A mine's supply depot stores steel bins, and its drivers are short-handed at night. It needs a driverless forklift that fetches a bin, carries it down the aisle and stacks it. The depot owns its trucks and its own fitters repair them, so worn parts must come out with hand tools and the workshop's small hoist.

The bins are 2,150 mm wide, 1,200 mm deep and 760 mm high. They stand on feet that leave a gap 140 mm high and 1,990 mm wide. A full bin weighs up to 1,200 kg, with its middle 600 mm from the fork heel; other loads follow the rating below. The floor is level concrete with joints, under a roof, dusty, at 0 to 40 °C. People walk in the same aisles. The charging stations supply 24 V.

The maker is a steel fabricator building 150 trucks a year. It can spend at most 15,000 euro on any one tool, and its mill takes pieces up to 600 mm long.

| Need | Target or limit |
|---|---|
| Rated load | 1,500 kg at 500 mm from the heel |
| Lift | 3,000 mm |
| Full lift, laden | 40 s at most |
| Travel speed, laden | 0.8 m/s at least |
| Height, forks down | 2,700 mm at most |
| Length | 2,500 mm at most |
| Turning radius | 2,000 mm at most |
| Own mass | 2,000 kg at most |
| Floor joint, crossed laden from rest | 3 mm |
| Work on one charge | 4 h at 10 bins an hour, 50 m out and 50 m back |
| Workshop hoist | 125 kg |
| Safety | ISO 3691-4 |
| Selling price | 70,000 euro at most |

**Design reasoning**

**What the load asks**

The rated load weighs 14.7 kN and gives 7.4 kN·m at the fork heel. A full bin, 1,200 kg at 600 mm, gives 7.1 kN·m, so the rated load governs. Worst for the mast is full lift, where its stages overlap least. Worst for the drive is a floor joint, met from rest.

**Legs under a bin that is wider than the truck**

A counterbalanced truck comes first to mind. With its front axle 250 mm behind the heel, the load's moment is 1,500 × 0.75 = 1,125 kg·m. The length limit leaves 1,100 mm of body behind that axle, with a centre of mass perhaps 700 mm back. Balance alone takes 1,600 kg, and a margin of 1.4 takes 2,250 kg, over the mass limit. Legs outside the load would have to stand more than 2,150 mm apart.

So the legs go under the bin, and hollow forks nest over them. Forks and legs share centres 1,060 mm apart, inside the 1,990 mm between the bin's feet. Lowered, the fork tops stand at 90 mm, 50 mm below the bin.

Each leg is S355 plate, 120 × 55 mm, lying between 22 and 77 mm above the floor. I take a third of the truck's weight on the load rollers; with the load's share, 14.7 × 1,310/1,450, they carry 19.2 kN. One leg then sees 9.6 kN × 858 mm = 8.2 kN·m, or 136 MPa at its root.

**Rollers that climb a joint**

Only rollers of about 85 mm fit under the forks. Climbing 3 mm from rest takes 0.40 of the load on the roller. A single roller in each leg would need 7.7 kN of push together. Two on a rocking bogie climb one after the other and need 3.8 kN, while the drive wheel's peak of 600 N·m gives 4.8 kN.

**One wheel that drives and steers**

Two wheels driven at different speeds would scrub the load rollers, which can't swivel under the forks, and a second 2 kW drive costs more than a small steering servo. One 250 × 80 mm wheel sits on the centre line and steers ±90°. Two sprung casters steady the body and leave the wheel most of its load.

Rolling resistance at 2.5% of 32.4 kN is 0.8 kN, or 101 N·m at the wheel. A 2 kW motor through 30:1 gives 230 N·m at 1 m/s. Turning the wheel at standstill takes about 0.7 × 11 kN × 20 mm = 154 N·m; a 0.4 kW servo through 250:1 gives 270 N·m. A sealed four-point slewing bearing carries the wheel. Its plate is 456 mm long and fits the mill.

**Three metres of lift from a truck under 2.7 m**

A single fixed mast would stand over 3 m tall. Two stages do it: the inner mast rises 1,500 mm, and two leaf chains from the fixed mast double that at the forks. A third stage would only add rollers and chains.

The rams therefore lift twice the load and carriage, plus the inner mast: 2 × (14.7 + 2.1) + 2.6 = 36 kN, with both steel masses estimated. Two 45 mm bores need 114 bar and give 44.5 kN at the 140 bar relief setting. Bores of 40 mm would need 144 bar. A 35 mm rod, 1,680 mm free at full lift, buckles at 54 kN if pinned at both ends, against its 18 kN. The 3.2 cm³ pump at 2,900 rpm moves the forks at about 90 mm/s.

Each chain carries 8.4 kN against a strength of 85 kN. At full lift the inner mast's guide rollers are 410 mm apart and carry about 14 kN each. The outer rail then bends at 5.9 kN·m, which is 54 MPa in a 130 × 62 × 14 mm channel.

**Hollow forks on a closed box**

Bought solid forks can't nest over a leg. Each fork is an 8 mm deck on two 15 mm sides. Half the load puts 3.7 kN·m at its heel and 122 MPa along its lower edge. The forks stand outside the mast, so their moment must twist its way inwards. Back plate, face, rim and soffit close a box for this; beside the fork it is about 141 mm high and sees 25 MPa in shear.

**Steel that needs no expensive tool**

At 150 trucks a year, frame, mast and carriage are cut plate and sawn profiles, welded and drilled in jigs. This suits the maker and keeps castings out. Long pieces never go on the mill. The hood and battery lid are vacuum-formed ABS, because injection moulds of that size would far exceed 15,000 euro. Drives, hydraulic pack, wheels, sensors and controllers are bought.

**Working among people**

Two safety scanners watch from the front corners over a rubber safety edge, and three stop buttons are on the truck, with a fourth on the hand pendant. A stop acts through the drives' safe torque off, the main contactor, and the supply to brake and lowering valve. No scanner looks past the forks, so the truck moves at 0.3 m/s forks first. It is held to the same speed with its load raised. Since people walk in these aisles, travel forks first is confined to zones where bins are picked up and set down: the navigation computer's map, which isn't in the model yet, must allow it nowhere else, and the maker marks the zones on the floor before the truck goes to work. The control cabinet has a foam gasket against dust.

**Power, leads and hoses**

Ten bins an hour take 10 lifts of 33 s on the 3 kW pump and 1,000 s on the 2 kW drive. At full rating and 75% efficiency that is 1.1 kWh; electronics add about 0.2. Four hours need 5.2 kWh, and 24 V at 280 Ah holds 6.7. At 24 V the main leads need 70 mm² of copper.

A single battery would weigh 200 kg, too much for the hoist, so there are two stacked 100 kg modules. Hoses, and all leads but those of the battery plug, are held outside their way. The carriage's cable runs over a sheave on the inner mast, with a spring tensioner for chain wear. Leads from the body to the cabinet climb ducts on the outer rails.

**Building and mending it**

Chassis, mast and carriage are welded and coated first. Bogies, casters and the steer-drive go into the chassis, then pack, controllers and cylinders. The mast is assembled with its carriage and craned over the cylinders onto a locating pin. Cabinet, post, batteries, bumper and covers follow.

Axles slide out sideways through the legs to free the load rollers. With the hood off and its leads unplugged, the steer-drive comes free after four bolts; it is raised a little, drawn forward past the controllers and lifted out. A front plate gives access to the wheel screws.

**Check against the brief**

- Load 1,500 kg: to be tested. The stresses worked out above reach 136 MPa, where the leg's steel yields at 335; fatigue of the welds, the twist of the mast rails, overload and tipping remain to be worked out.
- Lift 3,000 mm: met, from 90 to 3,090 mm at the fork tops.
- Full lift: met by calculation, 33 s.
- Travel: met body first, 1.0 m/s; missed forks first, 0.3 m/s. Scanners at the fork end would cure this, but cost more, and where they can see past the forks and a bin 2,150 mm wide has to be worked out. Until then, travel forks first stays confined to the marked zones.
- Height: met, 2,380 mm to the beacon.
- Length: met, about 2,250 mm.
- Turning radius: met, 1,790 mm at the bumper's corner.
- Own mass: met, estimated at 1,800 kg.
- Floor joint: not shown. With rolling resistance it takes 4.6 of the 4.8 kN, and a grip of 0.42 on dusty concrete. The 0.2 kN left is too thin a margin, so the drive needs more peak torque, and the tyre's grip must be measured.
- One charge: to be tested, 5.2 of 6.7 kWh.
- Charging at 24 V: battery and contact plate suit the voltage. Whether the depot's stations fit the plate and give the answer that opens the charge port must be asked of the depot.
- Hoist: met by weight for battery modules, 100 of 125 kg; lifting them out under the cabinet is to be tested. The steer-drive, about 115 kg, must be weighed; if it is over, its traction motor has to come off first. Missed for the mast's guide rollers: the mast must come off and be drawn apart under a larger crane. This comes from keeping each mast frame welded in one piece. Before release the inner frame must instead be bolted together from parts of 125 kg at most, so that it comes apart on the truck once the rams have raised it clear of the carriage and the carriage has been left on the floor; whether such joints hold the rails true has to be worked out, and they will cost more than welds. The model still has the inner frame welded in one piece. Whether a lift cylinder comes out with the mast in place is to be tested.
- ISO 3691-4: to be tested, the marked zones for travel forks first included.
- Price: not costed, which must be done before release. Cut plate, sawn rails, formed covers, one drive wheel and bought drives serve it.
- Tools: the forming moulds still need quotes against the 15,000 euro.
- Dust and 0 to 40 °C: not shown. Heat in the closed cabinet and at the controllers, and charging at 0 °C, have to be worked out.

design.py (build123d, millimetres) builds the pieces and their assembly, and ends with product, the parts list, where each made piece names the folder of its shop programs. Its other words: bodies: what moves as one, the first standing still; joins: how the copies of a body hold; joints: a tree, each at 0 in the pose drawn; stops: copies that meet at the end of a range; loops: pins that close a linkage; couples: gears, screws, belts and cables; rolls: how it runs on the floor; cables: drawn only; order: each copy with the way it comes from, and how far; show: about six seconds of the product at work; along: threaded on before the wire is fixed; carries: the load of its use; yearly: how many are made in a year; spec: the ratings, loads, sizes and flows of such a product; drives: what moves each axis; tools: tool points with their payload; unit: two parts of one bought reducer or screw. Part 1 of 6:

FILE: design.py
"""Driverless straddle stacker: 1,500 kg to 3,000 mm, with a wide carriage whose forks nest over the legs.

x runs to the right, y from the body to the fork tips, z up; y = 0 is the middle of the mast rails.
Heights on the inner mast and the carriage are those with the forks down.
"""

import functools
from math import acos, cos, pi, radians, sin, sqrt, tan

from build123d import *


SIDES = (1, -1)
UP, DOWN, RIGHT, LEFT, BACK, FRONT = (0, 0, 1), (0, 0, -1), (1, 0, 0), (-1, 0, 0), (0, 1, 0), (0, -1, 0)
CUT = Mode.SUBTRACT
PITCH = {3: 0.5, 4: 0.7, 5: 0.8, 6: 1, 8: 1.25, 10: 1.5, 12: 1.75, 16: 2}  # ISO 261, coarse
CLEAR = {3: 3.4, 4: 4.5, 5: 5.5, 6: 6.6, 8: 9, 10: 11, 12: 13.5, 16: 17.5}  # ISO 273, medium
PRESS, BEARING_FIT, SLIP = 0.04, 0.012, 0.05  # on the diameter; bearing seats are finish-turned to gauge, k6 and N7
SET_GROOVE = 1  # the set screws of pins and axles stand this deep in a groove
TUBE_CORNER = 1.5  # a square tube's outside radius, in walls
PANEL_HOLE, PANEL_THREAD = 22.5, 22  # IEC 60947-5-1 operators, M22 x 1.5
CLINCH = {4: (5.4, 7.9, 2), 6: (8.7, 11, 4)}  # self-clinching nuts: shank, body, height


def mirrored(half):
    """The points of a right half, then those of the left half backwards."""
    return [*half, *[(-p[0], *p[1:]) for p in half[::-1]]]


def grid(x, y, dx, dy):
    """Four points dx and dy apart about (x, y)."""
    return [(x + i * dx / 2, y + j * dy / 2) for j in SIDES for i in SIDES]


def ring(d, count, start=0):
    """Points evenly spaced on a pitch circle."""
    return [(d / 2 * cos(a), d / 2 * sin(a)) for a in (radians(start + 360 * k / count) for k in range(count))]


def slant(run, angle):
    return run * tan(radians(angle))


def set_groove(d, screw, z):
    """The groove round a pin for a set screw at z: root diameter, from, to."""
    return d - 2 * SET_GROOVE, z - screw / 2 - 0.1, z + screw / 2 + 0.1


# Lift
STROKE, RISE = 1500, 70  # of the inner mast, and where it stands; the forks go twice as far
PAYLOAD, LOAD_CENTRE = 1500, 500  # 1,200 kg with the bin, whose middle lies 600 from the heel

# Body
BODY_HALF, NOSE_HALF, NOSE_Y, HOOD_BACK, BODY_BACK = 410, 318, -860, -560, -180
SKIRT_TOP, WALL_TOP, BODY_TOP, HUMP_TOP, HUMP_HALF = 230, 800, 865, 872, 160
DRAFT, CORNER_R, CROWN_R, SEAM = 3, 45, 36, 1
SLEEVE_D, SLEEVE_FLANGE = 8, 1
HOOD_WALL, LID_WALL = 3.1, 2.9  # as formed from sheet of 5 and 3.5
HOOD_LINE = [(0, 100, 0), (0, 530, 1200), (20, 682, 40), (76, 738, 60), (104, 900, 0)]  # set-back, height, radius
SHIELD, SHIELD_DEPTH, SHIELD_SLOPE, SHIELD_R = [(182, 324, 66), (234, 700, 44)], 12, 38, 8
HOOD_SCREWS, LID_SCREWS = [(HOOD_BACK - 25, z) for z in (300, 700)], [(y, WALL_TOP + 11) for y in (-500, -380)]
PENDANT_SOCKET = (HOOD_BACK - 60, 795)
FLOOR_Z, FLOOR_T, FLOOR_HALF, FLOOR_FRONT, FLOOR_BACK = 40, 20, 470, -905, 70  # the rails come down 5 in front of the rear sill
FLOOR_TOP = FLOOR_Z + FLOOR_T
SIDE_T, BULKHEAD_T, SKIRT_T = 10, 12, 8
SIDE_X, BAY_BACK, BAY_FRONT, BAY_TOP = BODY_HALF - SIDE_T, BODY_BACK - BULKHEAD_T, -440, 750
ENGINE_Y = BAY_FRONT - BULKHEAD_T
SERVICE_HALF, SERVICE_T, SERVICE_SCREWS = 215, 2, grid(0, 140, 390, 82)
OUTRIGGER_X, OUTRIGGER_TOP, OUTRIGGER_LONG, OUTRIGGER_TOE, EYE_X = 545, 170, 110, 582, 485
KEEL_TOP = 300
SIDE_STOP = (-250, 770)
STOP_PLATE_HALF, STOP_PLATE_T = WALL_TOP - SIDE_STOP[1], 4  # IEC 60947-5-1 operators clamp 1 to 6 mm
ISOLATOR_AT, ISOLATOR_SIZE = (-510, 440), (70, 55)
CHARGER_Y, CHARGER_Z, CHARGER_SIZE, CHARGER_T, CONTACT_Z = -380, 452, (200, 234, 63), 3, 490
CONTACT_SCREWS, CHARGER_WAY = [(s * 65, 0) for s in SIDES], 60
PENDANT_AT, PENDANT_TILT, SOCKET, SOCKET_LONG, HOLDER_T = (-462, -515, 728), 8, (32, 3.5), 40, 5
SOCKET_SLOT, SOCKET_MOUTH, PENDANT_CORD_D = 18, 30, 16  # the cord leaves by the slot once the spigot is lifted out
HOLDER_SCREWS = [(PENDANT_AT[1] + s * 16, 655) for s in SIDES]
GUARD_T, GUARD_SCREWS, SIDE_SENSOR_DEEP = 3, [(-510, z) for z in (100, 155)], 28

# Bumper and scanners
BUMPER_HALF, BUMPER_Y, BUMPER_BACK, BUMPER_R = 530, -940, -450, 130
EDGE_T, EDGE_Z, APRON_T, APRON_Z, DECK_T, DECK_TOP = 18, (57, 87), 4, 22, 5, 85
DECK_SPACER = (20, 5)
DECK_SCREWS = mirrored([(250, -886), (445, -700), (445, -500)])
SCANNER_TOP, SCANNER_OUT, SCANNER_BRACKET_T, SCANNER_WAY = 188, 66, 4, 18
BRACKET_SCREWS, SCANNER_SCREWS, SCANNER_LEAD_Z = [(s * 22, 115) for s in SIDES], [(s * 24, SCANNER_OUT) for s in SIDES], 152
SHELF_WAY, SHELF_WAY_D, SILL_WAY = (305, -765), 24, (-400, 90)  # for leads

# Legs and wheels
FORK_X, LEG_W, LEG_Z, LEG_T, LEG_ROOT, LEG_END = 530, 120, 22, 55, -420, 890
LEG_TOP = LEG_Z + LEG_T
BOGIE_Y, BOGIE_Z, BOGIE_HALF, BOGIE_T, BOGIE_SLOT, BOGIE_PIN = 800, 48, 57, 8, 90, 20  # turning radius 1,790
BOGIE_STOP_HOLE, BOGIE_SWING = 24, 5  # the axles' ends stop in holes of the leg; laden, it climbs 4 mm from rest and rolls over 9
ROLLER_D, ROLLER_W, SHIM_T, AXLE_END, AXLE_LONG, BOGIE_HIGH = 85, 70, 1, 14, LEG_W - 4, 52
AXLE_DROP, AXLE_SHOULDER = ROLLER_D / 2 - BOGIE_Z, (AXLE_LONG - ROLLER_W) / 2 - SHIM_T - BOGIE_T
B6204, B6305 = (20, 47, 14), (25, 62, 17)  # ISO 15: bore, outside, width
BOGIE_PIN_GROOVES = [set_groove(BOGIE_PIN, 6, LEG_W / 2 + s * (LEG_W + BOGIE_SLOT) / 4) for s in (-1, 1)]
AXLE_GROOVES = [set_groove(B6204[0], 4, AXLE_LONG / 2 + s * (ROLLER_W / 2 + SHIM_T + BOGIE_T / 2)) for s in (-1, 1)]
DRIVE_Y, WHEEL_D, WHEEL_W = -650, 250, 80
CASTER_X, CASTER_D, CASTER_W, CASTER_TRAIL, CASTER_TOP, CASTER_PLATE_T = 290, 125, 50, 38, 165, 6
CASTER_HOLES, SHELF_T = grid(0, 0, 105, 80), 12
WIRE_X, WIRE_Y, WIRE_BOX_TOP = -553, 45, 175
WIRE_BOX_SCREWS = [(x, -40) for x in (-565, -505)]

# Steer-drive
CASE_TOP, STEER_GEAR_T, SLEW_HIGH, SLEW_STEP, DRIVE_PLATE_T = 330, 25, 31, 3, 20
SLEW_BORE, SLEW_D, SLEW_RECESS, SLEW_SPIGOT = 115, 240, 3, 5  # the drive plate centres the outer ring, the steering gear the inner
DRIVE_PLATE_Z = CASE_TOP + STEER_GEAR_T + SLEW_HIGH - SLEW_RECESS
DRIVE_PLATE_TOP = DRIVE_PLATE_Z + DRIVE_PLATE_T
CHEEK_X, CHEEK_T, DRIVE_PLATE_HALF = 212, 25, (228, 162)
DRIVE_BOLTS = grid(0, 0, 2 * CHEEK_X, 200)
STEER_MODULE, STEER_TEETH, PINION_TEETH, STEER_REDUCER, BACKLASH = 3, 90, 18, 50, 0.2
PINION_X = STEER_MODULE * (STEER_TEETH + PINION_TEETH) / 2
PINION_Z, PINION_FACE, PINION_LONG, PINION_BORE, PINION_HUB, KEY_W, KEY_TOP = 328, 30, 52, 22, 40, 6, 13.8  # DIN 6885
COUNTER_Z, COUNTER_FACE, COUNTER_LONG, COUNTER_BORE, COUNTER_HUB = 335, 18, 40, 10, 28
SET_SCREW_DOWN = 11
CASE_PILOT, MOTOR_PILOT, REDUCER_PILOT, ENCODER_PILOT = 80, 160, 60, 36
CASE_SCREWS, SLEW_SCREWS, MOTOR_SCREWS = ring(139, 6, 30), ring(210, 8, 22.5), ring(195, 4, 45)
REDUCER_SCREWS, ENCODER_SCREWS, WHEEL_SCREWS = grid(0, 0, 70, 70), [(0, s * 38) for s in SIDES], ring(80, 5)
STOP_POSTS, STOP_POST_D, STOP_POST_LONG, STOP_POST_THREAD = [ring(330, 1, s * 126)[0] for s in SIDES], 35, 90, (16, 26)  # the gear case meets them at 93 degrees
SPUR_MODULE, SPUR_TEETH, BEVEL_RATIO = 2, (17, 73), 7
LAY_X = SPUR_MODULE * sum(SPUR_TEETH) / 2
MOTOR_LONG, BRAKE_LONG, BRAKE_SCREWS = 230, 50, ring(112, 3, 90)
MOTOR_SHAFT, MOTOR_FLOAT = 19, 0.3  # the keyed shaft floats in the input pinion by more than the four pilots' 0.2
REDUCER_LONG, SERVO_LONG, SERVO_SCREWS = 105, 125, grid(0, 0, 50, 50)

# Battery, hydraulic pack and controllers
BATTERY_Y, BATTERY_SIZE, BATTERY_SCREWS = -320, (640, 212, 320), [(s * 335, 40) for s in SIDES]  # two stacked modules: each lifts out under the cabinet, on a spreader bar
BATTERY_FOOT, BATTERY_LUG, BATTERY_REACH, BATTERY_SOCKET = 6, 16, 350, (40, 60, 20)
BATTERY_THREADS = [(x, v) for x, y in BATTERY_SCREWS for v in (-y, 0)]  # for the module above, and for lifting eyes over its centre of mass
PACK_AT, PACK_SCREWS, PACK_PORTS = (310, ENGINE_Y - 70, 480), [(-45, 0), (-10, 0)], [(42, s * 16) for s in SIDES]
HOSE_D, HOSE_X, HOSE_CLAMP_Y = 13, 370, -238  # the hoses are held outside the modules' way
HOSE_CLAMP_DEEP = SIDE_X - HOSE_X + 12
PACK_SIDE, PACK_HALF, PACK_FLANGE_T, PACK_FLANGE_SCREWS, PUMP_LONG, PUMP_SCREWS = 140, 40, 8, grid(0, 0, 118, 118), 68, [(s * 26, 0) for s in SIDES]
TANK, TANK_PAD, TANK_DEEP, TANK_FILLER = (-78, 64, -67, 213), 15, 250, (-10, 175)  # 8.8 l; the cylinders take 4.8 of its 7.5
HEAT_PLATE, HEAT_PLATE_T, HEAT_PLATE_SCREWS = (-390, 225, 415, 745), 8, grid(-82, 580, 580, 294)
MODULE_FLANGE = 5
MODULES = {  # width, height, depth, and where each stands on the plate
    "Motor controller": ((150, 190, 60), [(-55, 640), (110, 640)]),
    "Steering controller": ((130, 140, 45), [(-205, 665)]),
    "Main contactor": ((80, 90, 70), [(-275, 480)]),
    "Main fuse": ((60, 120, 40), [(-335, 660)]),
    "Control fuse": ((56, 40, 30), [(-275, 555)]),
    "Fuse block": ((390, 70, 45), [(-30, 470)]),
}
FIELD_BOX, FIELD_BOX_AT = (200, 70, 36), (-320, 600)
FIELD_SOCKETS, FIELD_SOCKET_LONG = [(21 * (k - 3.5), 20) for k in range(8)], 14  # M12, IEC 61076-2-101

# Mast
RAIL_DEPTH, RAIL_WALL, OUTER_X, OUTER_FLANGE, INNER_X, INNER_FLANGE = 130, 14, 367, 62, 247, 41
RAIL_Y = RAIL_DEPTH / 2
MAST_TOP, TOP_T, INNER_FOOT, INNER_TOP = 2105, 40, 65, 2040
TOP_Z, TOP_TIE_HALF, TOP_TIE_Y = MAST_TOP - TOP_T, 410, -215
TIE_T, TIE_R, TIE_HIGH, TIE_END, TIE_Z = 16, 25, 120, -20, (130, 740, 1310)
TIE_IN = BODY_BACK + TIE_T
MAST_BOLT_X, MAST_BOLT_Z = (-325, -200, 200, 325), 765  # reached over the front bulkhead; the outer ones close to the ties' bends
FOOT_BOLTS = [(x, 105) for x in (-230, -90, 90, 230)]  # reached from the load end, under the raised inner mast
MAST_PIN, MAST_PIN_LONG, MAST_PIN_Z = 16, 28, 100  # the lower tie's notch drops over it
UPPER_TIE_Z, TIE_WINDOW = (1520, 1803), [(152, 1762, 8), (190, 1677, 8), (238, 1677, 8), (271, 1762, 8)]
DUCT, DUCT_Y, DUCT_Z = (50, 25, 5), 13, [(520, 1130), (1210, 2000)]
GUIDE_D, GUIDE_W, GUIDE_BORE, GUIDE_PLAY, GUIDE_PAD = 101.6, 28, 40, 0.3, 1.7
GUIDE_KEY_WAY = 9  # a hexagon key reaches through each stub to the screw that sets the side play
OUTER_GUIDE_Z, INNER_GUIDE_Z, CARRIAGE_GUIDE_Z, STUB_D, STUB_PILOT = 2025, 115, (150, 510), 60, 25
STUB_LONG = OUTER_X - INNER_X - 2 * RAIL_WALL - GUIDE_W - GUIDE_PAD - GUIDE_PLAY
INNER_TIE_Z, MID_TIE_Z, EAR_Z, EAR_T, EAR_GUSSET_HIGH = (INNER_FOOT, 185), (1751, 1787), 1990, 40, 150
BAR_POST_T, BAR_POST_Y, BAR_POST_TOP = 16, (-118, 58), MAST_TOP + 12
TOP_BAR_HALF = INNER_X - BAR_POST_T / 2
STAY, STAY_Z, TROUGH_X, TROUGH, TROUGH_Z = (35, 5), (100, 2000), 41, (30, 30, 5), (100, 1880)
STOP_X, STOP_T, STOP_LEG, STOP_SCREWS_Z = 189, 25, 25, (135, 167)
STOP_SCREWS = [(s * STOP_X, z) for s in SIDES for z in STOP_SCREWS_Z]
VANE_X, VANE_T, SWITCH_Z, SWITCH_SCREWS = 125, 12, (1665, 1755), [(0, s * 22) for s in SIDES]
LAMP_AT, LAMP_SCREWS = (-90, 1690), [(0, s * 55) for s in SIDES]

# Cylinders
CYLINDER_X, CYLINDER_Y, BORE, BARREL_D, ROD_D = 330, -105, 45, 55, 35
BASE_D, BASE_HIGH, BASE_SPIGOT, BASE_FOOT, OIL_WAY, OIL_WAY_Z = 60, 70, 8, (25, 15), 9, 44
PORT_Z, PORT_D, PORT_PITCH, PORT_CORE, PORT_DEEP = 50, 13.16, 1.337, 11.8, 13  # G1/4, ISO 228
PISTON_LONG, PISTON_SEAT, PISTON_COUNTERBORE, BONDED_SEAL_T = 95, 48, 18, 1.5
PISTON_SKIRT = (43.5, 44)  # diameter, from: it keeps the rings clear of the collar's weld at full lift
GLAND_NOSE, GLAND_THREAD, GLAND_PITCH, GLAND_THREAD_LONG, GLAND_HEAD, COLLAR_D, COLLAR_SOCKET = 26, 52, 2, 30, 20, 70, 55
COLLAR_FUNNEL, COLLAR_THROAT, COLLAR_RELIEF = 8, BORE + 0.4, (53, -1, 4)  # the throat is narrower than the barrel's mouth
BARREL_Z = FLOOR_TOP + BASE_HIGH
PISTON_Z = BARREL_Z + BASE_SPIGOT
GLAND_Z = PISTON_Z + PISTON_LONG + STROKE
COLLAR_Z = GLAND_Z + GLAND_NOSE
BARREL_TOP = COLLAR_Z - COLLAR_FUNNEL
ROD_Z = PISTON_Z + PISTON_LONG - PISTON_SEAT
PISTON_SEAL, WEAR_RING = (37, 10, 17), (41.9, 28, 38)  # groove: root diameter, from, to
GLAND_ORING, ROD_SEAL, WIPER = (40.2, 8, 12), (43, 56, 63), (43, 71, 76)
GLAND_RELIEF = (49, GLAND_NOSE + GLAND_THREAD_LONG - 4, GLAND_NOSE + GLAND_THREAD_LONG)
LUG_Z, LUG_T, LUG_SLIT, LUG_EAR, LUG_PINCH_X = 1650, 15, 3, 12, -43
VENT_Z, SEAL_SQUEEZE = GLAND_Z - 48, 0.5  # the vent lies above the highest place of the piston's rings
LEAD_IN, LEAD_IN_STEP = 5.5, 3  # 15 degree cones for the seals: their length, and the step in diameter
GROUND_LEAD, GROUND_STEP = 2, 1  # the same at the ends of barrel and rod
ROD_END_LONG, ROD_END_STUD, ROD_END_RELIEF, ROD_TAPPED = 50, 26, (13, -4, 0), 32

# Chains and their pulleys
PULLEY_X, PULLEY_Y, PULLEY_Z, PULLEY_SKEW, PULLEY_R, PULLEY_W, PULLEY_CHEEK_T = 174, -88, 1993, 40, 60, 40, 15  # the top bar, 10 over the rims, keeps a slack chain on
CHAIN_D, CHAIN_PITCH, CHAIN_W, CHAIN_LINKS, CHAIN_PIN, CHAIN_PLATE = 20, 15.875, 23, 14, 6, 2.45  # ISO 4347 LH1044, laced 4 x 4
ANCHOR_SLOT, ANCHOR_SLOT_X = 5.2, 2 * CHAIN_PLATE
PULLEY_PIN_GROOVE = set_groove(B6305[0], 6, -PULLEY_CHEEK_T / 2)  # under the head, so that it passes neither shims nor bearings
PULLEY_TREAD, PULLEY_RIM, PULLEY_TRACK = 2 * PULLEY_R - CHAIN_D - 1, 2 * PULLEY_R + 4, CHAIN_W + 4
RUN_DX, RUN_DY = PULLEY_R * sin(radians(PULLEY_SKEW)), PULLEY_R * cos(radians(PULLEY_SKEW))
FIXED_RUN, LOAD_RUN = (PULLEY_X + RUN_DX, PULLEY_Y - RUN_DY), (PULLEY_X - RUN_DX, PULLEY_Y + RUN_DY)
ANCHOR_BLOCK, ANCHOR_BLOCK_Z, ANCHOR_SCREW_X = (90, 56, 40), 1622, 30
ANCHOR_HEAD_D, ANCHOR_HEAD, ANCHOR_STUD, ANCHOR_PIN_Z, ANCHOR_FREE = 32, 45, 100, 37, 38  # each anchor takes up 26 as its chain wears
ANCHOR_THREAD, ANCHOR_RELIEF, ANCHOR_SLOT_Z = 16, (13, -4, 0), ANCHOR_PIN_Z - 10
ANCHOR_LUG_Z, ANCHOR_LUG_T = 135, 25
PIN_GROOVE = (5, -ANCHOR_HEAD_D - 0.85, -ANCHOR_HEAD_D - 0.1)  # DIN 6799
SHEAVE_Y, SHEAVE_Z, SHEAVE_R, SHEAVE_W, SHEAVE_PIN, CARRIAGE_CABLE_D = -84, 1993, 64, 20, 10, 8  # the top bar, 3 over the rim, keeps the cable on
SHEAVE_TREAD, SHEAVE_RIM, SHEAVE_TRACK = 2 * SHEAVE_R - CARRIAGE_CABLE_D - 1, 2 * SHEAVE_R + CARRIAGE_CABLE_D + 2, CARRIAGE_CABLE_D + 2
CLAMP_Z, CLAMP_REACH, CLAMP_ARM_T, CLAMP_SCREWS = 375, 16, 8, [(0, s * 11) for s in SIDES]  # on the carriage
TENSIONER_Z, TENSIONER_HIGH, TENSIONER_ROD_X, TENSIONER_SLIDE = 1705, 170, 22, (-55, -30)  # on the upper tie
TENSIONER_SCREWS, TENSIONER_REACH = [(TENSIONER_ROD_X / 2, s * 77) for s in SIDES], SHEAVE_Y - SHEAVE_R - TIE_IN

# Carriage
CARRIAGE_LINE = [(650, 25), (650, 293), (236, 647)]
CARRIAGE_R, CARRIAGE_Y, HEEL_Y, BACK_T, FACE_T, RIM_T, CARRIAGE_FOOT = 30, 80, 160, 15, 12, 8, 85
BOX_Y = (CARRIAGE_Y + BACK_T, HEEL_Y - FACE_T)
WINDOW_TOP, SOFFIT_T = 326, 10
FORK_W, FORK_LONG, FORK_TOP, FORK_DECK_T, FORK_SIDE_T, FORK_FOOT, FORK_TAPER, FORK_TIP_W = 190, 1150, 90, 8, 15, 25, 150, 140
FORK_TIP, FORK_UNDER = HEEL_Y + FORK_LONG, FORK_TOP - FORK_DECK_T
TIP_WINDOW, TIP_Z, TIP_SCREWS = (72, 26), 54, [(s * 45, 0) for s in SIDES]
ROLLER_BRACKET_X, ROLLER_BRACKET_Y, ROLLER_BRACKET_T = 168, -36, 25
CAMERA_Z, CAMERA_SCREWS, LOW_CAMERA, LOW_CAMERA_SCREWS = 550, grid(0, 0, 44, 44), (-75, 195), [(s * 35, 0) for s in SIDES]
PADDLE_X, PADDLE_Z, PADDLE_T, PADDLE_SCREWS = 390, 190, 3, [(0, s * 58) for s in SIDES]
PADDLE_SINK = 9.2  # ISO 10642 M4: the heads lie flush, as the bin's foot rail slides over them
HEEL_T, HEEL_WAY_Y = 20, sum(BOX_Y) / 2
CONDUIT, CONDUIT_Y = (16, 1.5), (170, 1140)  # it passes the fork sensor's M8 plug
CONDUIT_X, CONDUIT_Z = FORK_X - FORK_W / 2 + FORK_SIDE_T + CONDUIT[0] / 2, FORK_UNDER - CONDUIT[0] / 2
CLIP_Z, CLIP_T, CLIP_SCREWS = 335, 3, [(s * 14, 0) for s in SIDES]
FORK_BOX_AT, CARRIAGE_WAYS = (-40, 470), [(-30, 296), (0, CAMERA_Z)]  # the ways pass M12 plugs
BIN_SIZE, BIN_FOOT, BIN_Y = (2150, 1200, 620), 140, 161  # its foot rail presses the paddles in

# Cabinet, post and head
CABINET, CABINET_Z, CABINET_T, DOOR_Y, DOOR_DEEP, DOOR_GAP = (690, 385), 1422, 2, -350, 25, 3
CABINET_DEEP = BODY_BACK - DOOR_Y - DOOR_DEEP - DOOR_GAP
CABINET_TOP, CABINET_FOOT = CABINET_Z + CABINET[1] / 2, CABINET_Z - CABINET[1] / 2
CABINET_SCREW_X, CABINET_SCREW_Z = 290, (TIE_Z[2], 1570)
CABINET_SCREWS = [(s * CABINET_SCREW_X, z) for z in CABINET_SCREW_Z for s in SIDES]
SCREEN, SCREEN_Z, SCREEN_BODY, SCREEN_SCREWS = (285, 230), 1406, (250, 196), grid(0, 0, 268, 150)
KEY_AT, PILOT_AT, SELECTOR_AT, STOP_AT, USB_AT = (184, 1510), (252, 1510), (184, 1408), (252, 1408), (-230, 1418)
LATCH_X, LATCH_Z, KEEPER_T, KEEPER_SCREW_Y, HINGE_X, HINGE_SCREWS = 289, 1315, 4, (-305, -287), 268, grid(0, 0, 30, 24)
RIM_Y, HINGE_PIN_Z, DOOR_OPEN = DOOR_Y + DOOR_DEEP + DOOR_GAP, 7, 90
LATCH_GRIP, TONGUE_T, TONGUE_RAMP = DOOR_DEEP + DOOR_GAP + KEEPER_T, 3, (7, 2.2)
GASKET_T, GASKET_WIDE, SEAM_GAP = 4.2, (5.5, 8), 0.2  # the foam is squeezed by 29%; it is narrower at the sides, where the stay passes
DOOR_STAY_ENDS, DOOR_STAY_T, DOOR_STAY_PIN = [(-336, 1500), (-300, 1420)], 3, 8  # on the door, in the cabinet
ANTENNA_AT, HARNESS_AT, CABINET_LEAD = (-260, 1570), (290, -255), (TROUGH_X, 1440)
GROMMET_HOLE, CABINET_WAY = 40, 30
MOUNT_T = 6
COMPUTER, COMPUTER_AT = (200, 130, 60), (-165, 1505)
BOARD, BOARD_AT, BOARD_T, BOARD_HOLE, BOARD_STANDOFF = (160, 100), (175, 1520), 1.6, 3.2, 8
BOARD_SCREWS = [(x, s * 44) for s in SIDES for x in (-74, 0, 74)]
BOARD_PLUGS = {  # each one's first pin
    "Supply": (-62, -42), "Safe outputs": (-42, -42), "Controls": (20, -42), "Beacon": (-62, 42), "Left lamp": (-44, 42), "Right lamp": (-26, 42),
    "Front projector": (14, 42), "Left projector": (32, 42), "Right projector": (50, 42),
}
DIN_RAIL, DIN_Z, DIN_SCREWS = 540, 1335, [(s * 255, 0) for s in SIDES]  # EN 60715
DIN_UNITS = {  # place on the rail; width, height, depth
    "Safety controller": (-170, (130, 110, 90)), "Network switch": (-65, (50, 110, 85)), "Radio": (0, (50, 100, 80)), "Converter": (65, (50, 100, 95)), "Terminal strip": (170, (130, 60, 45)),
}
POST, POST_WALL, POST_Y, POST_SHELF_Z, POST_PLATE_T, POST_TOP = 90, 4, -275, 1678, 10, 2215
POST_FLANGE, POST_BOLTS, POST_WAY = (188, 120), grid(0, 0, 156, 80), 50
POST_Z = POST_SHELF_Z + 2 * POST_PLATE_T
HEAD, HEAD_T, HEAD_BASE_T, HEAD_SCREWS = (214, 160, 80), 2, 5, [(s * 40, 24) for s in SIDES]
HEAD_WAY, HEAD_WAYS = 14, [(s * 70, 35) for s in SIDES]
HEAD_TOP = POST_TOP + HEAD[2]
NAVIGATOR_Z, NAVIGATOR_SCREWS = 2222, [(s * 35, 28) for s in SIDES]
ARM_SCREWS, ARM_BEND_X, ARM_TILT, ARM_T, PROJECTOR_OUT = [(x, 0) for x in (62, 82)], 110, 26, 5, 18  # the side lines lie 1,210 out, clear of the bin
PROJECTOR_W = 26
FRONT_PROJECTOR, FRONT_ARM_T, FRONT_ARM_SCREWS = (25, 2158), 3, [(x, -25) for x in (-40, -24)]  # its line lies 440 ahead of the bumper
FRONT_WAY, FRONT_WAY_D = (-8, 2095), 14


def aim(at, way, x_dir=None):
    """A place whose z axis points that way."""
    return Plane(at, x_dir=x_dir, z_dir=way).location


def across(y, x=0, z=0):
    """A place that faces the body's front: its x and y are the truck's x and z."""
    return aim((x, y, z), FRONT, RIGHT)


def astern(y, x=0, z=0):
    """A place that faces the fork tips, with its y up."""
    return aim((x, y, z), BACK, LEFT)


def abeam(x, y=0, z=0, side=1):
    """A place that faces the right (or the left), with its y up."""
    return aim((x, y, z), (side, 0, 0), (0, side, 0))


def on(place, points, z=0):
    return [place * Pos(x, y, z) for x, y in points]


def under(place, points, z=0):
    return [place * Pos(x, y, z) * Rot(180, 0, 0) for x, y in points]


def outline(points, mode=Mode.ADD):
    """In a sketch: a polygon; a third number rounds that corner."""
    Polygon(*[p[:2] for p in points], align=None, mode=mode)
    for x, y, *radius in points:
        if radius and radius[0]:
            fillet(vertices().sort_by_distance((x, y, 0))[0], radius[0])


def rect(x0, x1, y0, y1, r=0, mode=Mode.ADD):
    with Locations(((x0 + x1) / 2, (y0 + y1) / 2)):
        RectangleRounded(abs(x1 - x0), abs(y1 - y0), r, mode=mode) if r else Rectangle(abs(x1 - x0), abs(y1 - y0), mode=mode)


def holes(d, points):
    with Locations(*points):
        Circle(d / 2, mode=CUT)


def strip(path, t, r):
    """In a sketch: the section of a bent sheet, t thick to the left of the path, with inside radius r."""
    points = [Vector(p) for p in path]
    ways = [(b - a).normalized() for a, b in zip(points, points[1:])]
    near, far = [], []
    for p, a, b in zip(points, [ways[0], *ways], [*ways, ways[-1]]):
        turn, mitre = a.cross(b).Z, (a + b) / (1 + a.dot(b)) * t
        radii = (0, 0) if abs(turn) < 1e-9 else (r + t, r) if turn > 0 else (r, r + t)
        near.append((p.X, p.Y, radii[0]))
        far.append((p.X - mitre.Y, p.Y + mitre.X, radii[1]))
    outline(near + far[::-1])


def half_section(points):
    """In a sketch: a turned piece's half section from (diameter, z); a third number chamfers that corner."""
    corners, path = [Vector(p[0] / 2, p[1]) for p in points], []
    for k, (corner, point) in enumerate(zip(corners, points)):
        near = (corners[k - 1], corners[(k + 1) % len(corners)])
        path += [corner + (n - corner).normalized() * point[2] for n in near] if len(point) > 2 else [corner]
    Polygon(*path, align=None)


def grooved(d, groove):
    root, z0, z1 = groove
    return [(d, z0), (root, z0), (root, z1), (d, z1)]


def gear_teeth(module, teeth, backlash):
    """An involute spur wheel's section, 20 degrees, with a tooth on +x."""
    pitch = module * teeth / 2
    base, root, tip = pitch * cos(radians(20)), pitch - 1.25 * module, pitch + module
    involute = lambda r: tan(acos(min(base / r, 1))) - acos(min(base / r, 1))
    half = lambda r: (pi * module / 2 - backlash) / (2 * pitch) + involute(pitch) - involute(r)
    start = max(base, root)
    radii = [root] * (start > root) + [start + (tip - start) * k / 4 for k in range(5)]
    tooth = [(r, -half(r)) for r in radii] + [(r, half(r)) for r in radii[::-1]]
    return Face(Wire.make_polygon([(r * cos(a + 2 * pi * k / teeth), r * sin(a + 2 * pi * k / teeth)) for k in range(teeth) for r, a in tooth]))


def block(x0, x1, y0, y1, z0, z1, r=0, mode=Mode.ADD):
    """In a part: a box whose upright edges may be rounded."""
    with BuildSketch(Plane.XY.offset(z0)) as plan:
        rect(x0, x1, y0, y1, r)
    extrude(plan.sketch, z1 - z0, mode=mode)


def slab(w, h, z0, z1, r=0, mode=Mode.ADD):
    block(-w / 2, w / 2, -h / 2, h / 2, z0, z1, r, mode)


def boss(d, z0, z1, points=((0, 0),), mode=Mode.ADD, place=Location()):
    """In a part: cylinders along the z axis of a place."""
    with Locations(*on(place, points, (z0 + z1) / 2)):
        Cylinder(d / 2, abs(z1 - z0), mode=mode)


def bore(d, z0, z1, points=((0, 0),), place=Location()):
    boss(d, z0, z1, points, CUT, place)


def spun(points, mode=Mode.ADD, place=Location()):
    """In a part: a body of revolution from (diameter, z)."""
    with BuildSketch(Plane.XZ) as section:
        half_section(points)
    add(place * revolve(section.sketch, Axis.Z, mode=Mode.PRIVATE), mode=mode)


def tapped(d, depth, places):
    """In a part: blind threads down from each place, drilled three pitches deeper."""
    core, drilled = d - PITCH[d], depth + 3 * PITCH[d]
    for place in places:
        spun([(0, 0), (d, 0), (d, -depth), (core, -depth), (core, -drilled), (0, -drilled - slant(core / 2, 31))], CUT, place)


def tray(w, h, deep, t):
    """In a part: a sheet on z = 0 with four flanges bent up. They meet edge to edge, and these seams and their reliefs are welded shut."""
    for plane, span, long in ((Plane.XZ, w, h), (Plane.YZ, h, w)):
        with BuildSketch(plane) as section:
            strip([(-span / 2, deep), (-span / 2, 0), (span / 2, 0), (span / 2, deep)], t, t)
        extrude(section.sketch, long / 2 - 2.5 * t, both=True)
        with BuildSketch(plane) as flanges:
            for s in SIDES:
                rect(s * span / 2, s * (span / 2 - t), 2.5 * t, deep)
        extrude(flanges.sketch, long / 2 - t - SEAM_GAP, both=True)


def lugs(size):
    """The screw holes in the flange of a boxed unit."""
    w, h, _ = size
    return grid(0, 0, w - 14, h - 30) if w > 100 else [(s * (w / 2 - 7), 0) for s in SIDES]


def body_half(y):
    """Half the body's width in front of the side plates, where it narrows by the hood's draft."""
    return BODY_HALF - slant(HOOD_BACK - y, DRAFT)


def hood_seat(side, y, z):
    return aim((side * body_half(y), y, z), (side, -slant(1, DRAFT), 0), (side * slant(1, DRAFT), 1, 0))


def lid_seat(side, y, z):
    return aim((side * (BODY_HALF - slant(z - WALL_TOP, DRAFT)), y, z), (side, 0, slant(1, DRAFT)), (-side * slant(1, DRAFT), 0, 1))


CHAMFER_RUN = (body_half(NOSE_Y) - NOSE_HALF) / (1 - slant(1, DRAFT))
SKIRT_LINE = [(NOSE_HALF, NOSE_Y), (NOSE_HALF + CHAMFER_RUN, NOSE_Y + CHAMFER_RUN), (body_half(HOOD_BACK - 0.5), HOOD_BACK - 0.5)]
CORNERS = [aim((s * (NOSE_HALF + CHAMFER_RUN / 2), NOSE_Y + CHAMFER_RUN / 2, 0), (s, -1, 0), (1, s, 0)) for s in SIDES]


# ---------------------------------------------------------------- chassis


def make_floor_plate():
    with BuildPart() as plate:
        with BuildSketch():
            outline(mirrored([(FLOOR_HALF, FLOOR_FRONT, 90), (FLOOR_HALF, FLOOR_BACK)]))
            holes(370, [(0, DRIVE_Y)])
            holes(218, [(s * CASTER_X, DRIVE_Y) for s in SIDES])
            rect(-CASTER_X, CASTER_X, DRIVE_Y - 75, DRIVE_Y + 75, mode=CUT)
            holes(8, DECK_SCREWS)
            holes(10, [(x, BATTERY_Y + y) for x, y in BATTERY_SCREWS])
            holes(BASE_FOOT[0] + 1, [(s * CYLINDER_X, CYLINDER_Y) for s in SIDES])
        extrude(amount=FLOOR_T)
    return plate.part


def make_leg(side):
    half, slot, throat = LEG_W / 2, BOGIE_SLOT / 2, BOGIE_Y - BOGIE_HALF - ROLLER_D / 2 - 12
    with BuildPart() as leg:
        with BuildSketch():
            line = [(-half, LEG_ROOT), (20, LEG_ROOT, 20), (20, BAY_BACK - 20), (half, -60), (half, LEG_END), (slot, LEG_END), (slot, throat, 8), (-slot, throat, 8), (-slot, LEG_END), (-half, LEG_END)]
            outline([(side * x, *rest) for x, *rest in line])
        extrude(amount=LEG_T)
        tapped(6, LEG_T / 2, [Pos(side * (half + slot) / 2, BOGIE_Y, LEG_T)])
        bore(BOGIE_PIN, -half, half, place=abeam(0, BOGIE_Y, BOGIE_Z - LEG_Z))
        bore(BOGIE_STOP_HOLE, -half, half, [(s * BOGIE_HALF, AXLE_DROP) for s in SIDES], abeam(0, BOGIE_Y, BOGIE_Z - LEG_Z))
        if side < 0:
            tapped(6, 14, on(Pos(FORK_X, 0, LEG_T), WIRE_BOX_SCREWS))
    return leg.part


def make_right_leg():
    return make_leg(1)


def make_left_leg():
    return make_leg(-1)


STOP_PLATE_LINE = mirrored([(STOP_PLATE_HALF, -STOP_PLATE_HALF, 8), (STOP_PLATE_HALF, STOP_PLATE_HALF)])


def make_stop_plate():  # a thin panel for the stop button, let flush into the side and welded from inside
    with BuildPart() as plate:
        with BuildSketch():
            outline(STOP_PLATE_LINE)
            holes(PANEL_HOLE, [(0, 0)])
        extrude(amount=-STOP_PLATE_T)
    return plate.part


def make_side_plate(side):
    with BuildPart() as plate:
        with BuildSketch():
            rect(HOOD_BACK, BAY_BACK, FLOOR_TOP, WALL_TOP)
            outline([(SIDE_STOP[0] + y, SIDE_STOP[1] + z, *r) for y, z, *r in STOP_PLATE_LINE], CUT)
            holes(PANEL_HOLE, [SILL_WAY])
            holes(5, [(FIELD_BOX_AT[0] + y, FIELD_BOX_AT[1] + z) for y, z in lugs(FIELD_BOX)])
            if side < 0:
                holes(6, HOLDER_SCREWS)
                holes(CHARGER_WAY, [(CHARGER_Y, CONTACT_Z)])
                holes(PANEL_HOLE, [ISOLATOR_AT])
            else:
                holes(6, [(HOSE_CLAMP_Y, PACK_AT[2])])
            for z in range(560, 721, 40) if side > 0 else ():  # cooling slots beside the pump motor
                with Locations((HOOD_BACK + 55, z)):
                    SlotOverall(60, 11, mode=CUT)
        extrude(amount=SIDE_T)
    return plate.part


def make_right_side():
    return make_side_plate(1)


def make_left_side():
    return make_side_plate(-1)


def make_rear_bulkhead():
    with BuildPart() as plate:
        with BuildSketch():
            wing = [(FLOOR_HALF, FLOOR_TOP), (FLOOR_HALF, LEG_TOP), (OUTRIGGER_X, LEG_TOP), (OUTRIGGER_X, OUTRIGGER_TOP, 32), (BODY_HALF, OUTRIGGER_TOP)]
            outline(mirrored([*wing, (BODY_HALF, WALL_TOP)]))
            holes(CLEAR[16], [(x, MAST_BOLT_Z) for x in MAST_BOLT_X])
            holes(12, FOOT_BOLTS)
            holes(MAST_PIN, [(0, MAST_PIN_Z)])
            holes(6, GUARD_SCREWS)
            for s in SIDES:  # ways for hoses and harness
                rect(s * 290, s * 395, 250, 520, 20, CUT)
        extrude(amount=BULKHEAD_T)
    return plate.part


def make_front_bulkhead():
    with BuildPart() as plate:
        with BuildSketch():
            rect(-SIDE_X, SIDE_X, FLOOR_TOP, BAY_TOP)
            holes(8, HEAT_PLATE_SCREWS)
            holes(CLEAR[10], [(PACK_AT[0] + x, PACK_AT[2] + z) for x, z in PACK_SCREWS])
            holes(62, [(PACK_AT[0] + PACK_PORTS[0][0], PACK_AT[2])])
            for s in SIDES:
                rect(s * 290, s * 388, 200, 390, 20, CUT)
        extrude(amount=BULKHEAD_T)
    return plate.part


def make_skirt():
    with BuildPart() as skirt:
        with BuildSketch(Plane.XY.offset(FLOOR_TOP)):
            strip(mirrored(SKIRT_LINE[::-1])[::-1], SKIRT_T, CORNER_R - SKIRT_T)
        extrude(amount=SKIRT_TOP - FLOOR_TOP)
        with BuildSketch(Plane(across(NOSE_Y))):
            rect(-175, 175, 100, 205, 15)  # reaches the wheel screws
            with Locations(*SERVICE_SCREWS):
                Circle(4)
        extrude(amount=-SKIRT_T, mode=CUT)
        for corner in CORNERS:
            bore(6, 0, -SKIRT_T, BRACKET_SCREWS, corner)
            bore(SCANNER_WAY, 0, -SKIRT_T, [(0, SCANNER_LEAD_Z)], corner)
    return skirt.part


def make_service_plate():
    with BuildPart() as plate:
        with BuildSketch():
            rect(-SERVICE_HALF, SERVICE_HALF, DECK_TOP + 1, SKIRT_TOP - 2, 3)
            holes(CLEAR[8], SERVICE_SCREWS)
        extrude(amount=SERVICE_T)
    return plate.part


def make_rear_sill():
    with BuildPart() as sill:
        with BuildSketch():
            outline(mirrored([(170, 56, 20), (200, 28, 10), (FLOOR_HALF, 28), (FLOOR_HALF, LEG_TOP), (420, LEG_TOP), (410, CARRIAGE_FOOT - 2)]))
        extrude(amount=BULKHEAD_T)
    return sill.part


def make_outrigger_cap():
    with BuildPart() as cap:
        with BuildSketch():
            strip([(OUTRIGGER_X, LEG_TOP), (OUTRIGGER_X, OUTRIGGER_TOP), (BODY_HALF, OUTRIGGER_TOP)], BULKHEAD_T, 20)
        extrude(amount=OUTRIGGER_LONG / 2, both=True)
        bore(CLEAR[16], 0, -BULKHEAD_T, place=aim((EYE_X, OUTRIGGER_TOP, 0), BACK))
    return cap.part


def make_outrigger_web():  # its toe spreads the leg's load over the leg's width; the weld there is ground smooth
    toe = [(OUTRIGGER_TOE, LEG_TOP), (OUTRIGGER_TOE, LEG_TOP + 10), (OUTRIGGER_X, OUTRIGGER_TOP - 35)]
    with BuildPart() as web:
        with BuildSketch():
            outline([(BODY_HALF, FLOOR_TOP), (FLOOR_HALF, FLOOR_TOP), (FLOOR_HALF, LEG_TOP), *toe, (OUTRIGGER_X, OUTRIGGER_TOP, 32), (BODY_HALF, OUTRIGGER_TOP)])
        extrude(amount=BULKHEAD_T)
    return web.part


def make_outrigger_keel():  # in line with the side plate: it closes the outrigger's box and takes the leg's moment out of it
    end = BODY_BACK + OUTRIGGER_LONG + BULKHEAD_T
    with BuildPart() as keel:
        with BuildSketch():
            outline([(BODY_BACK, FLOOR_TOP), (end, FLOOR_TOP), (end, OUTRIGGER_TOP + 12), (BODY_BACK, KEEL_TOP)])
        extrude(amount=SIDE_T)
    return keel.part


def make_caster_shelf():
    inner, front = CHEEK_X - CHEEK_T, NOSE_Y + SKIRT_T
    with BuildPart() as shelf:
        with BuildSketch():
            outline([(inner, ENGINE_Y), (inner, front), (295, front), (380, front + 90), (380, HOOD_BACK), (SIDE_X, HOOD_BACK), (SIDE_X, ENGINE_Y)])
            holes(10, [(CASTER_X + x, DRIVE_Y + y) for x, y in CASTER_HOLES])
            holes(SHELF_WAY_D, [SHELF_WAY])
        extrude(amount=SHELF_T)
    return shelf.part


def make_drive_cheek():
    front, foot = DRIVE_Y - 135, CASTER_TOP + SHELF_T
    with BuildPart() as cheek:
        with BuildSketch():
            outline([(ENGINE_Y, foot), (ENGINE_Y, DRIVE_PLATE_Z), (front, DRIVE_PLATE_Z), (front - 40, foot)])
            rect(DRIVE_Y - 90, DRIVE_Y + 130, foot + 45, DRIVE_PLATE_Z - 70, 30, CUT)
        extrude(amount=CHEEK_T)
        tapped(12, 24, [aim((DRIVE_Y + y, DRIVE_PLATE_Z, CHEEK_T / 2), BACK) for x, y in DRIVE_BOLTS if x > 0])
    return cheek.part


def make_cover_tab(root, tip):  # butt-welded from inside, clear of the cover that lies on it
    with BuildPart() as tab:
        with BuildSketch():
            outline([(root, -25), (root, 25), (-tip, 25, 5), (-tip, -25, 5)])
            holes(6, [(0, 0)])
        extrude(amount=-SKIRT_T)
    return tab.part


def make_hood_tab():
    return make_cover_tab(HOOD_BACK - HOOD_SCREWS[0][0] - 0.5, 15)


def make_lid_tab():
    return make_cover_tab(LID_SCREWS[0][1] - WALL_TOP - 0.5, 9)


def make_charger_housing():
    with BuildPart() as housing:
        tray(*CHARGER_SIZE, CHARGER_T)
        bore(CLINCH[6][0], 0, CHARGER_T, [(x, y + CONTACT_Z - CHARGER_Z) for x, y in CONTACT_SCREWS])
        bore(CHARGER_WAY, 0, CHARGER_T, [(0, CONTACT_Z - CHARGER_Z)])
    return housing.part


def make_pendant_holder():
    x, _, z = PENDANT_AT
    seat = Pos(x, z) * Rot(0, 0, PENDANT_TILT) * Pos(0, -SOCKET_LONG)
    knee = seat.position.Y + slant(-BODY_HALF - seat.position.X, PENDANT_TILT)
    with BuildPart() as holder:
        with BuildSketch():
            strip([(-BODY_HALF, HOLDER_SCREWS[0][1] - 15), (-BODY_HALF, knee), (seat * Pos(-45, 0)).position], HOLDER_T, HOLDER_T)
        extrude(amount=30, both=True)
        bore(CLEAR[6], 0, -HOLDER_T, [(y - PENDANT_AT[1], z) for y, z in HOLDER_SCREWS], aim((-BODY_HALF, 0, 0), RIGHT, DOWN))
        with BuildSketch(Plane(seat * Rot(-90, 0, 0))):
            Circle(SOCKET[0] / 2 - SOCKET[1])
            rect(-50, 0, -SOCKET_SLOT / 2, SOCKET_SLOT / 2)
        extrude(amount=-HOLDER_T, mode=CUT)
    return holder.part


def make_tube(d, wall, long):
    with BuildPart() as tube:
        with BuildSketch():
            Circle(d / 2)
            Circle(d / 2 - wall, mode=CUT)
        extrude(amount=long)
    return tube.part


def make_pendant_socket():
    d, wall = SOCKET
    with BuildPart() as socket:
        add(make_tube(d, wall, SOCKET_LONG))
        spun([(0, SOCKET_LONG), (SOCKET_MOUTH, SOCKET_LONG), (0, SOCKET_LONG - SOCKET_MOUTH / 2)], CUT)
        block(-d, 0, -SOCKET_SLOT / 2, SOCKET_SLOT / 2, 0, SOCKET_LONG, mode=CUT)
    return socket.part


def make_encoder_guard():
    with BuildPart() as guard:
        with BuildSketch():
            rect(-577, -434, LEG_TOP + 4, 251, 5)
            holes(CLEAR[6], GUARD_SCREWS)
        extrude(amount=GUARD_T)
    return guard.part


def make_heat_plate():
    with BuildPart() as plate:
        with BuildSketch():
            rect(*HEAT_PLATE, 5)
            holes(CLEAR[8], HEAT_PLATE_SCREWS)
            holes(5, [(x + u, z + v) for size, spots in MODULES.values() for x, z in spots for u, v in lugs(size)])
        extrude(amount=HEAT_PLATE_T)
    return plate.part


# ---------------------------------------------------------------- covers and bumper


@functools.cache
def hood_form(wall, back, foot):
    """The hood's outer body or, with a wall, the room inside it."""
    line, far = [(NOSE_Y + setback, z, r) for setback, z, r in HOOD_LINE], 500
    with BuildSketch(Plane.YZ) as side:
        outline([*line[::-1], (2 * far, line[0][1]), (2 * far, line[-1][1])])
        if wall:
            offset(amount=-wall, kind=Kind.INTERSECTION)
    with BuildPart() as form:
        with BuildSketch(Plane.XY.offset(foot)):
            outline(mirrored([(body_half(y) - wall, y) for y in (NOSE_Y - 50, back)]))
        extrude(amount=BODY_TOP + 15 - foot)
        extrude(side.sketch, far, both=True, mode=Mode.INTERSECT)
        for s in SIDES:  # the corner facets carry the front's line round at 45 degrees
            extrude(Pos(-s * far, wall * (sqrt(2) - 1) - far - NOSE_HALF) * side.sketch, 2.8 * far, dir=Vector(s, 1).normalized(), mode=Mode.INTERSECT)
        split(bisect_by=Plane((0, HOOD_BACK, BODY_TOP - wall), z_dir=(0, -slant(1, DRAFT), 1)), keep=Keep.BOTTOM)
        fillet([e for e in form.edges() if e.bounding_box().size.Z > 3 and e.bounding_box().max.Y < HOOD_BACK - 40], CORNER_R - wall)
        crown = form.faces().filter_by(GeomType.PLANE).sort_by(Axis.Z)[-1]
        fillet([e for e in crown.edges() if e.center().Y < back - 1], CROWN_R - wall)
        with BuildSketch(Plane(across(NOSE_Y - 10))) as shield:
            outline(mirrored(SHIELD))
            if wall:
                offset(amount=wall / cos(radians(SHIELD_SLOPE)))
        dish = extrude(shield.sketch, -32 - SHIELD_DEPTH - wall, taper=SHIELD_SLOPE, mode=Mode.PRIVATE)
        add(dish - extrude(Pos(0, SHIELD_DEPTH) * side.sketch, NOSE_HALF, both=True, mode=Mode.PRIVATE), mode=CUT)
        for depth, radius in ((0, SHIELD_R - wall), (SHIELD_DEPTH, SHIELD_R + wall)):  # the dish's rim, then its floor
            seed = form.edges().sort_by_distance((0, NOSE_Y + wall + depth, SHIELD[0][1] + slant(depth + 10, SHIELD_SLOPE)))[0]
            fillet(seed, radius)
    return form.part


def make_hood():
    with BuildPart() as hood:
        add(hood_form(0, HOOD_BACK - SEAM, SKIRT_TOP + SEAM))
        add(hood_form(HOOD_WALL, HOOD_BACK + 5, SKIRT_TOP - 5), mode=CUT)
        for seat in (hood_seat(s, *at) for s in SIDES for at in HOOD_SCREWS):
            bore(SLEEVE_D + 0.5, 1, -5, place=seat)
        bore(PANEL_HOLE, 1, -5, place=hood_seat(-1, *PENDANT_SOCKET))
    return hood.part


@functools.cache
def lid_form(wall, front, foot):
    """The battery lid's outer body or, with a wall, the room inside it."""
    grow, middle = slant(WALL_TOP - foot, DRAFT) - wall, (HOOD_BACK + BODY_BACK) / 2
    with BuildPart() as form:
        with BuildSketch(Plane.XY.offset(foot)):
            rect(-BODY_HALF - grow, BODY_HALF + grow, front - 60, BODY_BACK + grow)
        extrude(amount=HUMP_TOP + 10 - foot, taper=DRAFT)
        split(bisect_by=Plane((0, HOOD_BACK, BODY_TOP - wall), z_dir=(0, slant(1, DRAFT), 1)), keep=Keep.BOTTOM)
        split(bisect_by=Plane(astern(front)))
        fillet([e for e in form.edges() if e.center().Z > foot + 1 and e.center().Y > front + 1], CROWN_R - wall)
        with BuildSketch(Plane.XY.offset(HUMP_TOP - wall)):  # the hump over the battery bay
            shrink = slant(wall, 22.5)
            rect(shrink - HUMP_HALF, HUMP_HALF - shrink, middle - 90 + shrink, middle + 90 - shrink, 30 - shrink)
        extrude(amount=-26, taper=-45)
    return form.part


def make_battery_lid():
    with BuildPart() as lid:
        add(lid_form(0, HOOD_BACK, WALL_TOP + SEAM))
        add(lid_form(LID_WALL, HOOD_BACK - 5, WALL_TOP - 5), mode=CUT)
        for seat in (lid_seat(s, *at) for s in SIDES for at in LID_SCREWS):
            bore(SLEEVE_D + 0.5, 1, -5, place=seat)
    return lid.part


def bumper_line(inset):
    return mirrored([(BUMPER_HALF - inset, BUMPER_BACK), (BUMPER_HALF - inset, BUMPER_Y + inset)])[::-1]


def make_bumper_deck():
    with BuildSketch() as body:
        outline(mirrored([*[(*p, CORNER_R) for p in SKIRT_LINE[:2]], SKIRT_LINE[2], (BODY_HALF, 0)]))
        offset(amount=1.5)
    with BuildPart() as deck:
        with BuildSketch():
            outline([(x, y, (BUMPER_R - EDGE_T) * (y < BUMPER_BACK)) for x, y in bumper_line(EDGE_T)])
            add(body.sketch, mode=CUT)
            holes(CLEAR[8], DECK_SCREWS)
        extrude(amount=DECK_T)
    return deck.part


def make_bumper_apron():
    with BuildPart() as apron:
        with BuildSketch():
            strip(bumper_line(EDGE_T), APRON_T, BUMPER_R - EDGE_T - APRON_T)
        extrude(amount=DECK_TOP - DECK_T - APRON_Z)
    return apron.part


def make_deck_spacer():
    return make_tube(*DECK_SPACER, DECK_TOP - DECK_T - FLOOR_TOP)

def make_scanner_bracket():
    t, roof = SCANNER_BRACKET_T, SCANNER_TOP + SCANNER_BRACKET_T
    with BuildPart() as bracket:
        with BuildSketch(Plane.ZY):
            strip([(SCANNER_OUT + 44, roof), (0, roof), (0, DECK_TOP + 12)], t, t)
        extrude(amount=38, both=True)
        bore(CLEAR[6], 0, t, BRACKET_SCREWS)
        bore(SCANNER_WAY, 0, t, [(0, SCANNER_LEAD_Z)])
        bore(CLEAR[5], 0, -t, SCANNER_SCREWS, aim((0, roof, 0), BACK, LEFT))
    return bracket.part


# ---------------------------------------------------------------- bogies and steer-drive


def make_bogie_plate():
    axles = [(s * BOGIE_HALF, AXLE_DROP) for s in SIDES]
    with BuildPart() as plate:
        with BuildSketch():
            with Locations((0, AXLE_DROP / 2)):
                RectangleRounded(2 * BOGIE_HALF + BOGIE_HIGH, BOGIE_HIGH, 20)
            holes(BOGIE_PIN, [(0, 0)])
            holes(B6204[0], axles)
        extrude(amount=BOGIE_T)
        for x, y in axles:  # for the set screws that hold the axles
            bore(4, 0, BOGIE_HIGH, place=aim((x, y, BOGIE_T / 2), BACK))
    return plate.part


def make_pin(d, long, grooves=()):
    with BuildPart() as pin:
        with BuildSketch(Plane.XZ):
            half_section([(0, 0), (d, 0, 1), *[corner for groove in grooves for corner in grooved(d, groove)], (d, long, 1), (0, long)])
        revolve(axis=Axis.Z)
    return pin.part


def make_bogie_pin():
    return make_pin(BOGIE_PIN - SLIP, LEG_W, BOGIE_PIN_GROOVES)


def make_roller_axle():  # it slides out sideways through the leg, which frees its roller
    with BuildPart() as axle:
        with BuildSketch(Plane.XZ):
            half = [(0, 0), (AXLE_END, 0, 0.8), (AXLE_END, AXLE_SHOULDER), (B6204[0] - SLIP, AXLE_SHOULDER, 1), *grooved(B6204[0] - SLIP, AXLE_GROOVES[0])]
            half_section([*half, *[(d, AXLE_LONG - z, *chamfer) for d, z, *chamfer in half[::-1]]])
        revolve(axis=Axis.Z)
    return axle.part


def make_drive_plate():
    (w, h), shifted = DRIVE_PLATE_HALF, lambda points, dx: [(x + dx, y) for x, y in points]
    with BuildPart() as plate:
        with BuildSketch():
            rect(-w, w, -h, h, 20)
            holes(MOTOR_PILOT, [(0, 0)])
            holes(REDUCER_PILOT, [(-PINION_X, 0)])
            holes(ENCODER_PILOT, [(PINION_X, 0)])
            holes(CLEAR[12], DRIVE_BOLTS)
            holes(CLEAR[STOP_POST_THREAD[0]], STOP_POSTS)
            holes(10, MOTOR_SCREWS)
            holes(8, SLEW_SCREWS)
            holes(6, shifted(REDUCER_SCREWS, -PINION_X))
            holes(5, shifted(ENCODER_SCREWS, PINION_X))
        extrude(amount=DRIVE_PLATE_T)
        bore(SLEW_D, 0, SLEW_RECESS)
    return plate.part


def make_steering_gear():
    spigot, top = SLEW_BORE - SLIP, STEER_GEAR_T + SLEW_SPIGOT
    with BuildPart() as wheel:
        extrude(gear_teeth(STEER_MODULE, STEER_TEETH, BACKLASH), STEER_GEAR_T)
        spun([(0, STEER_GEAR_T), (spigot, STEER_GEAR_T), (spigot, top, 1), (0, top)])
        spun([(0, 0), (CASE_PILOT + 2, 0), (CASE_PILOT, 1), (CASE_PILOT, top - 1), (CASE_PILOT + 2, top), (0, top)], CUT)
        bore(CLEAR[8], 0, STEER_GEAR_T, CASE_SCREWS)
    return wheel.part


def make_pinion(face, long, hub, hole, screw):
    with BuildPart() as pinion:
        extrude(gear_teeth(STEER_MODULE, PINION_TEETH, BACKLASH), face)
        spun([(0, face), (hub, face), (hub, long, 1), (0, long)])
        spun([(0, 0), (hole + 1, 0), (hole, 0.5), (hole, long - 0.5), (hole + 1, long), (0, long)], CUT)
        bore(screw, 0, hub, place=abeam(0, 0, long - SET_SCREW_DOWN))
    return pinion.part


def make_steering_pinion():
    with BuildPart() as pinion:
        add(make_pinion(PINION_FACE, PINION_LONG, PINION_HUB, PINION_BORE, 5))
        block(0, KEY_TOP, -KEY_W / 2, KEY_W / 2, 0, PINION_LONG, mode=CUT)
    return pinion.part


def make_encoder_pinion():
    return make_pinion(COUNTER_FACE, COUNTER_LONG, COUNTER_HUB, COUNTER_BORE, 4)


def make_stop_post():
    with BuildPart() as post:
        add(make_pin(STOP_POST_D, STOP_POST_LONG))
        tapped(*STOP_POST_THREAD, [Pos(0, 0, STOP_POST_LONG)])
    return post.part


# ---------------------------------------------------------------- mast


def make_channel(wide, high, wall, long, hole_z=None, hole_d=STUB_PILOT):
    """A channel along z with its back on y = 0, open to +y."""
    with BuildPart() as channel:
        with BuildSketch():
            rect(-wide / 2, wide / 2, 0, high)
            rect(wall - wide / 2, wide / 2 - wall, wall, high, mode=CUT)
        extrude(amount=long)
        if hole_z:
            bore(hole_d, 0, wall, place=astern(0, 0, hole_z))
    return channel.part


def make_outer_rail():  # all rails are mast profiles, 102 +0.5 between their flanges
    return make_channel(RAIL_DEPTH, OUTER_FLANGE, RAIL_WALL, MAST_TOP - FLOOR_TOP, OUTER_GUIDE_Z - FLOOR_TOP)


def make_mast_track():
    return make_channel(RAIL_DEPTH, INNER_FLANGE, RAIL_WALL, INNER_TOP - INNER_FOOT, INNER_GUIDE_Z - INNER_FOOT)


def make_carriage_track():
    return make_channel(RAIL_DEPTH, INNER_FLANGE, RAIL_WALL, INNER_TOP - INNER_FOOT, INNER_GUIDE_Z - INNER_FOOT, GUIDE_KEY_WAY)


def make_lower_duct():
    return make_channel(*DUCT, DUCT_Z[0][1] - DUCT_Z[0][0])


def make_upper_duct():
    return make_channel(*DUCT, DUCT_Z[1][1] - DUCT_Z[1][0])


def make_cable_trough():
    return make_channel(*TROUGH, TROUGH_Z[1] - TROUGH_Z[0])


def make_square_tube(side, wall, long):
    with BuildPart() as tube:
        with BuildSketch():
            RectangleRounded(side, side, TUBE_CORNER * wall)
            RectangleRounded(side - 2 * wall, side - 2 * wall, (TUBE_CORNER - 1) * wall, mode=CUT)
        extrude(amount=long)
    return tube.part


def make_centre_stay():
    return make_square_tube(*STAY, STAY_Z[1] - STAY_Z[0])


TIE_LINE = mirrored([(OUTER_X + TIE_T, TIE_END), (OUTER_X + TIE_T, BODY_BACK)])[::-1]


def make_tie_bar():
    with BuildPart() as bar:
        with BuildSketch():
            strip(TIE_LINE, TIE_T, TIE_R)
        extrude(amount=TIE_HIGH / 2, both=True)
    return bar.part


def make_mast_tie():
    with BuildPart() as tie:
        add(make_tie_bar())
        bore(16, 0, -TIE_T, [(x, MAST_BOLT_Z - TIE_Z[1]) for x in MAST_BOLT_X], across(BODY_BACK))
        bore(8, 0, -TIE_T, [(s * CABINET_SCREW_X, 0) for s in SIDES], across(BODY_BACK))
    return tie.part


def make_lower_tie():  # the load presses it on the bulkhead
    face, notch = across(BODY_BACK, 0, -TIE_Z[0]), (MAST_PIN + 0.5) / 2
    with BuildPart() as tie:
        add(make_tie_bar())
        bore(CLEAR[12], 0, -TIE_T, FOOT_BOLTS, face)
        with BuildSketch(Plane(face)):
            outline(mirrored([(24, TIE_Z[0] - TIE_HIGH / 2), (notch, MAST_PIN_Z - 6), (notch, MAST_PIN_Z + 14, 6)]))
        extrude(amount=-TIE_T, mode=CUT)
    return tie.part
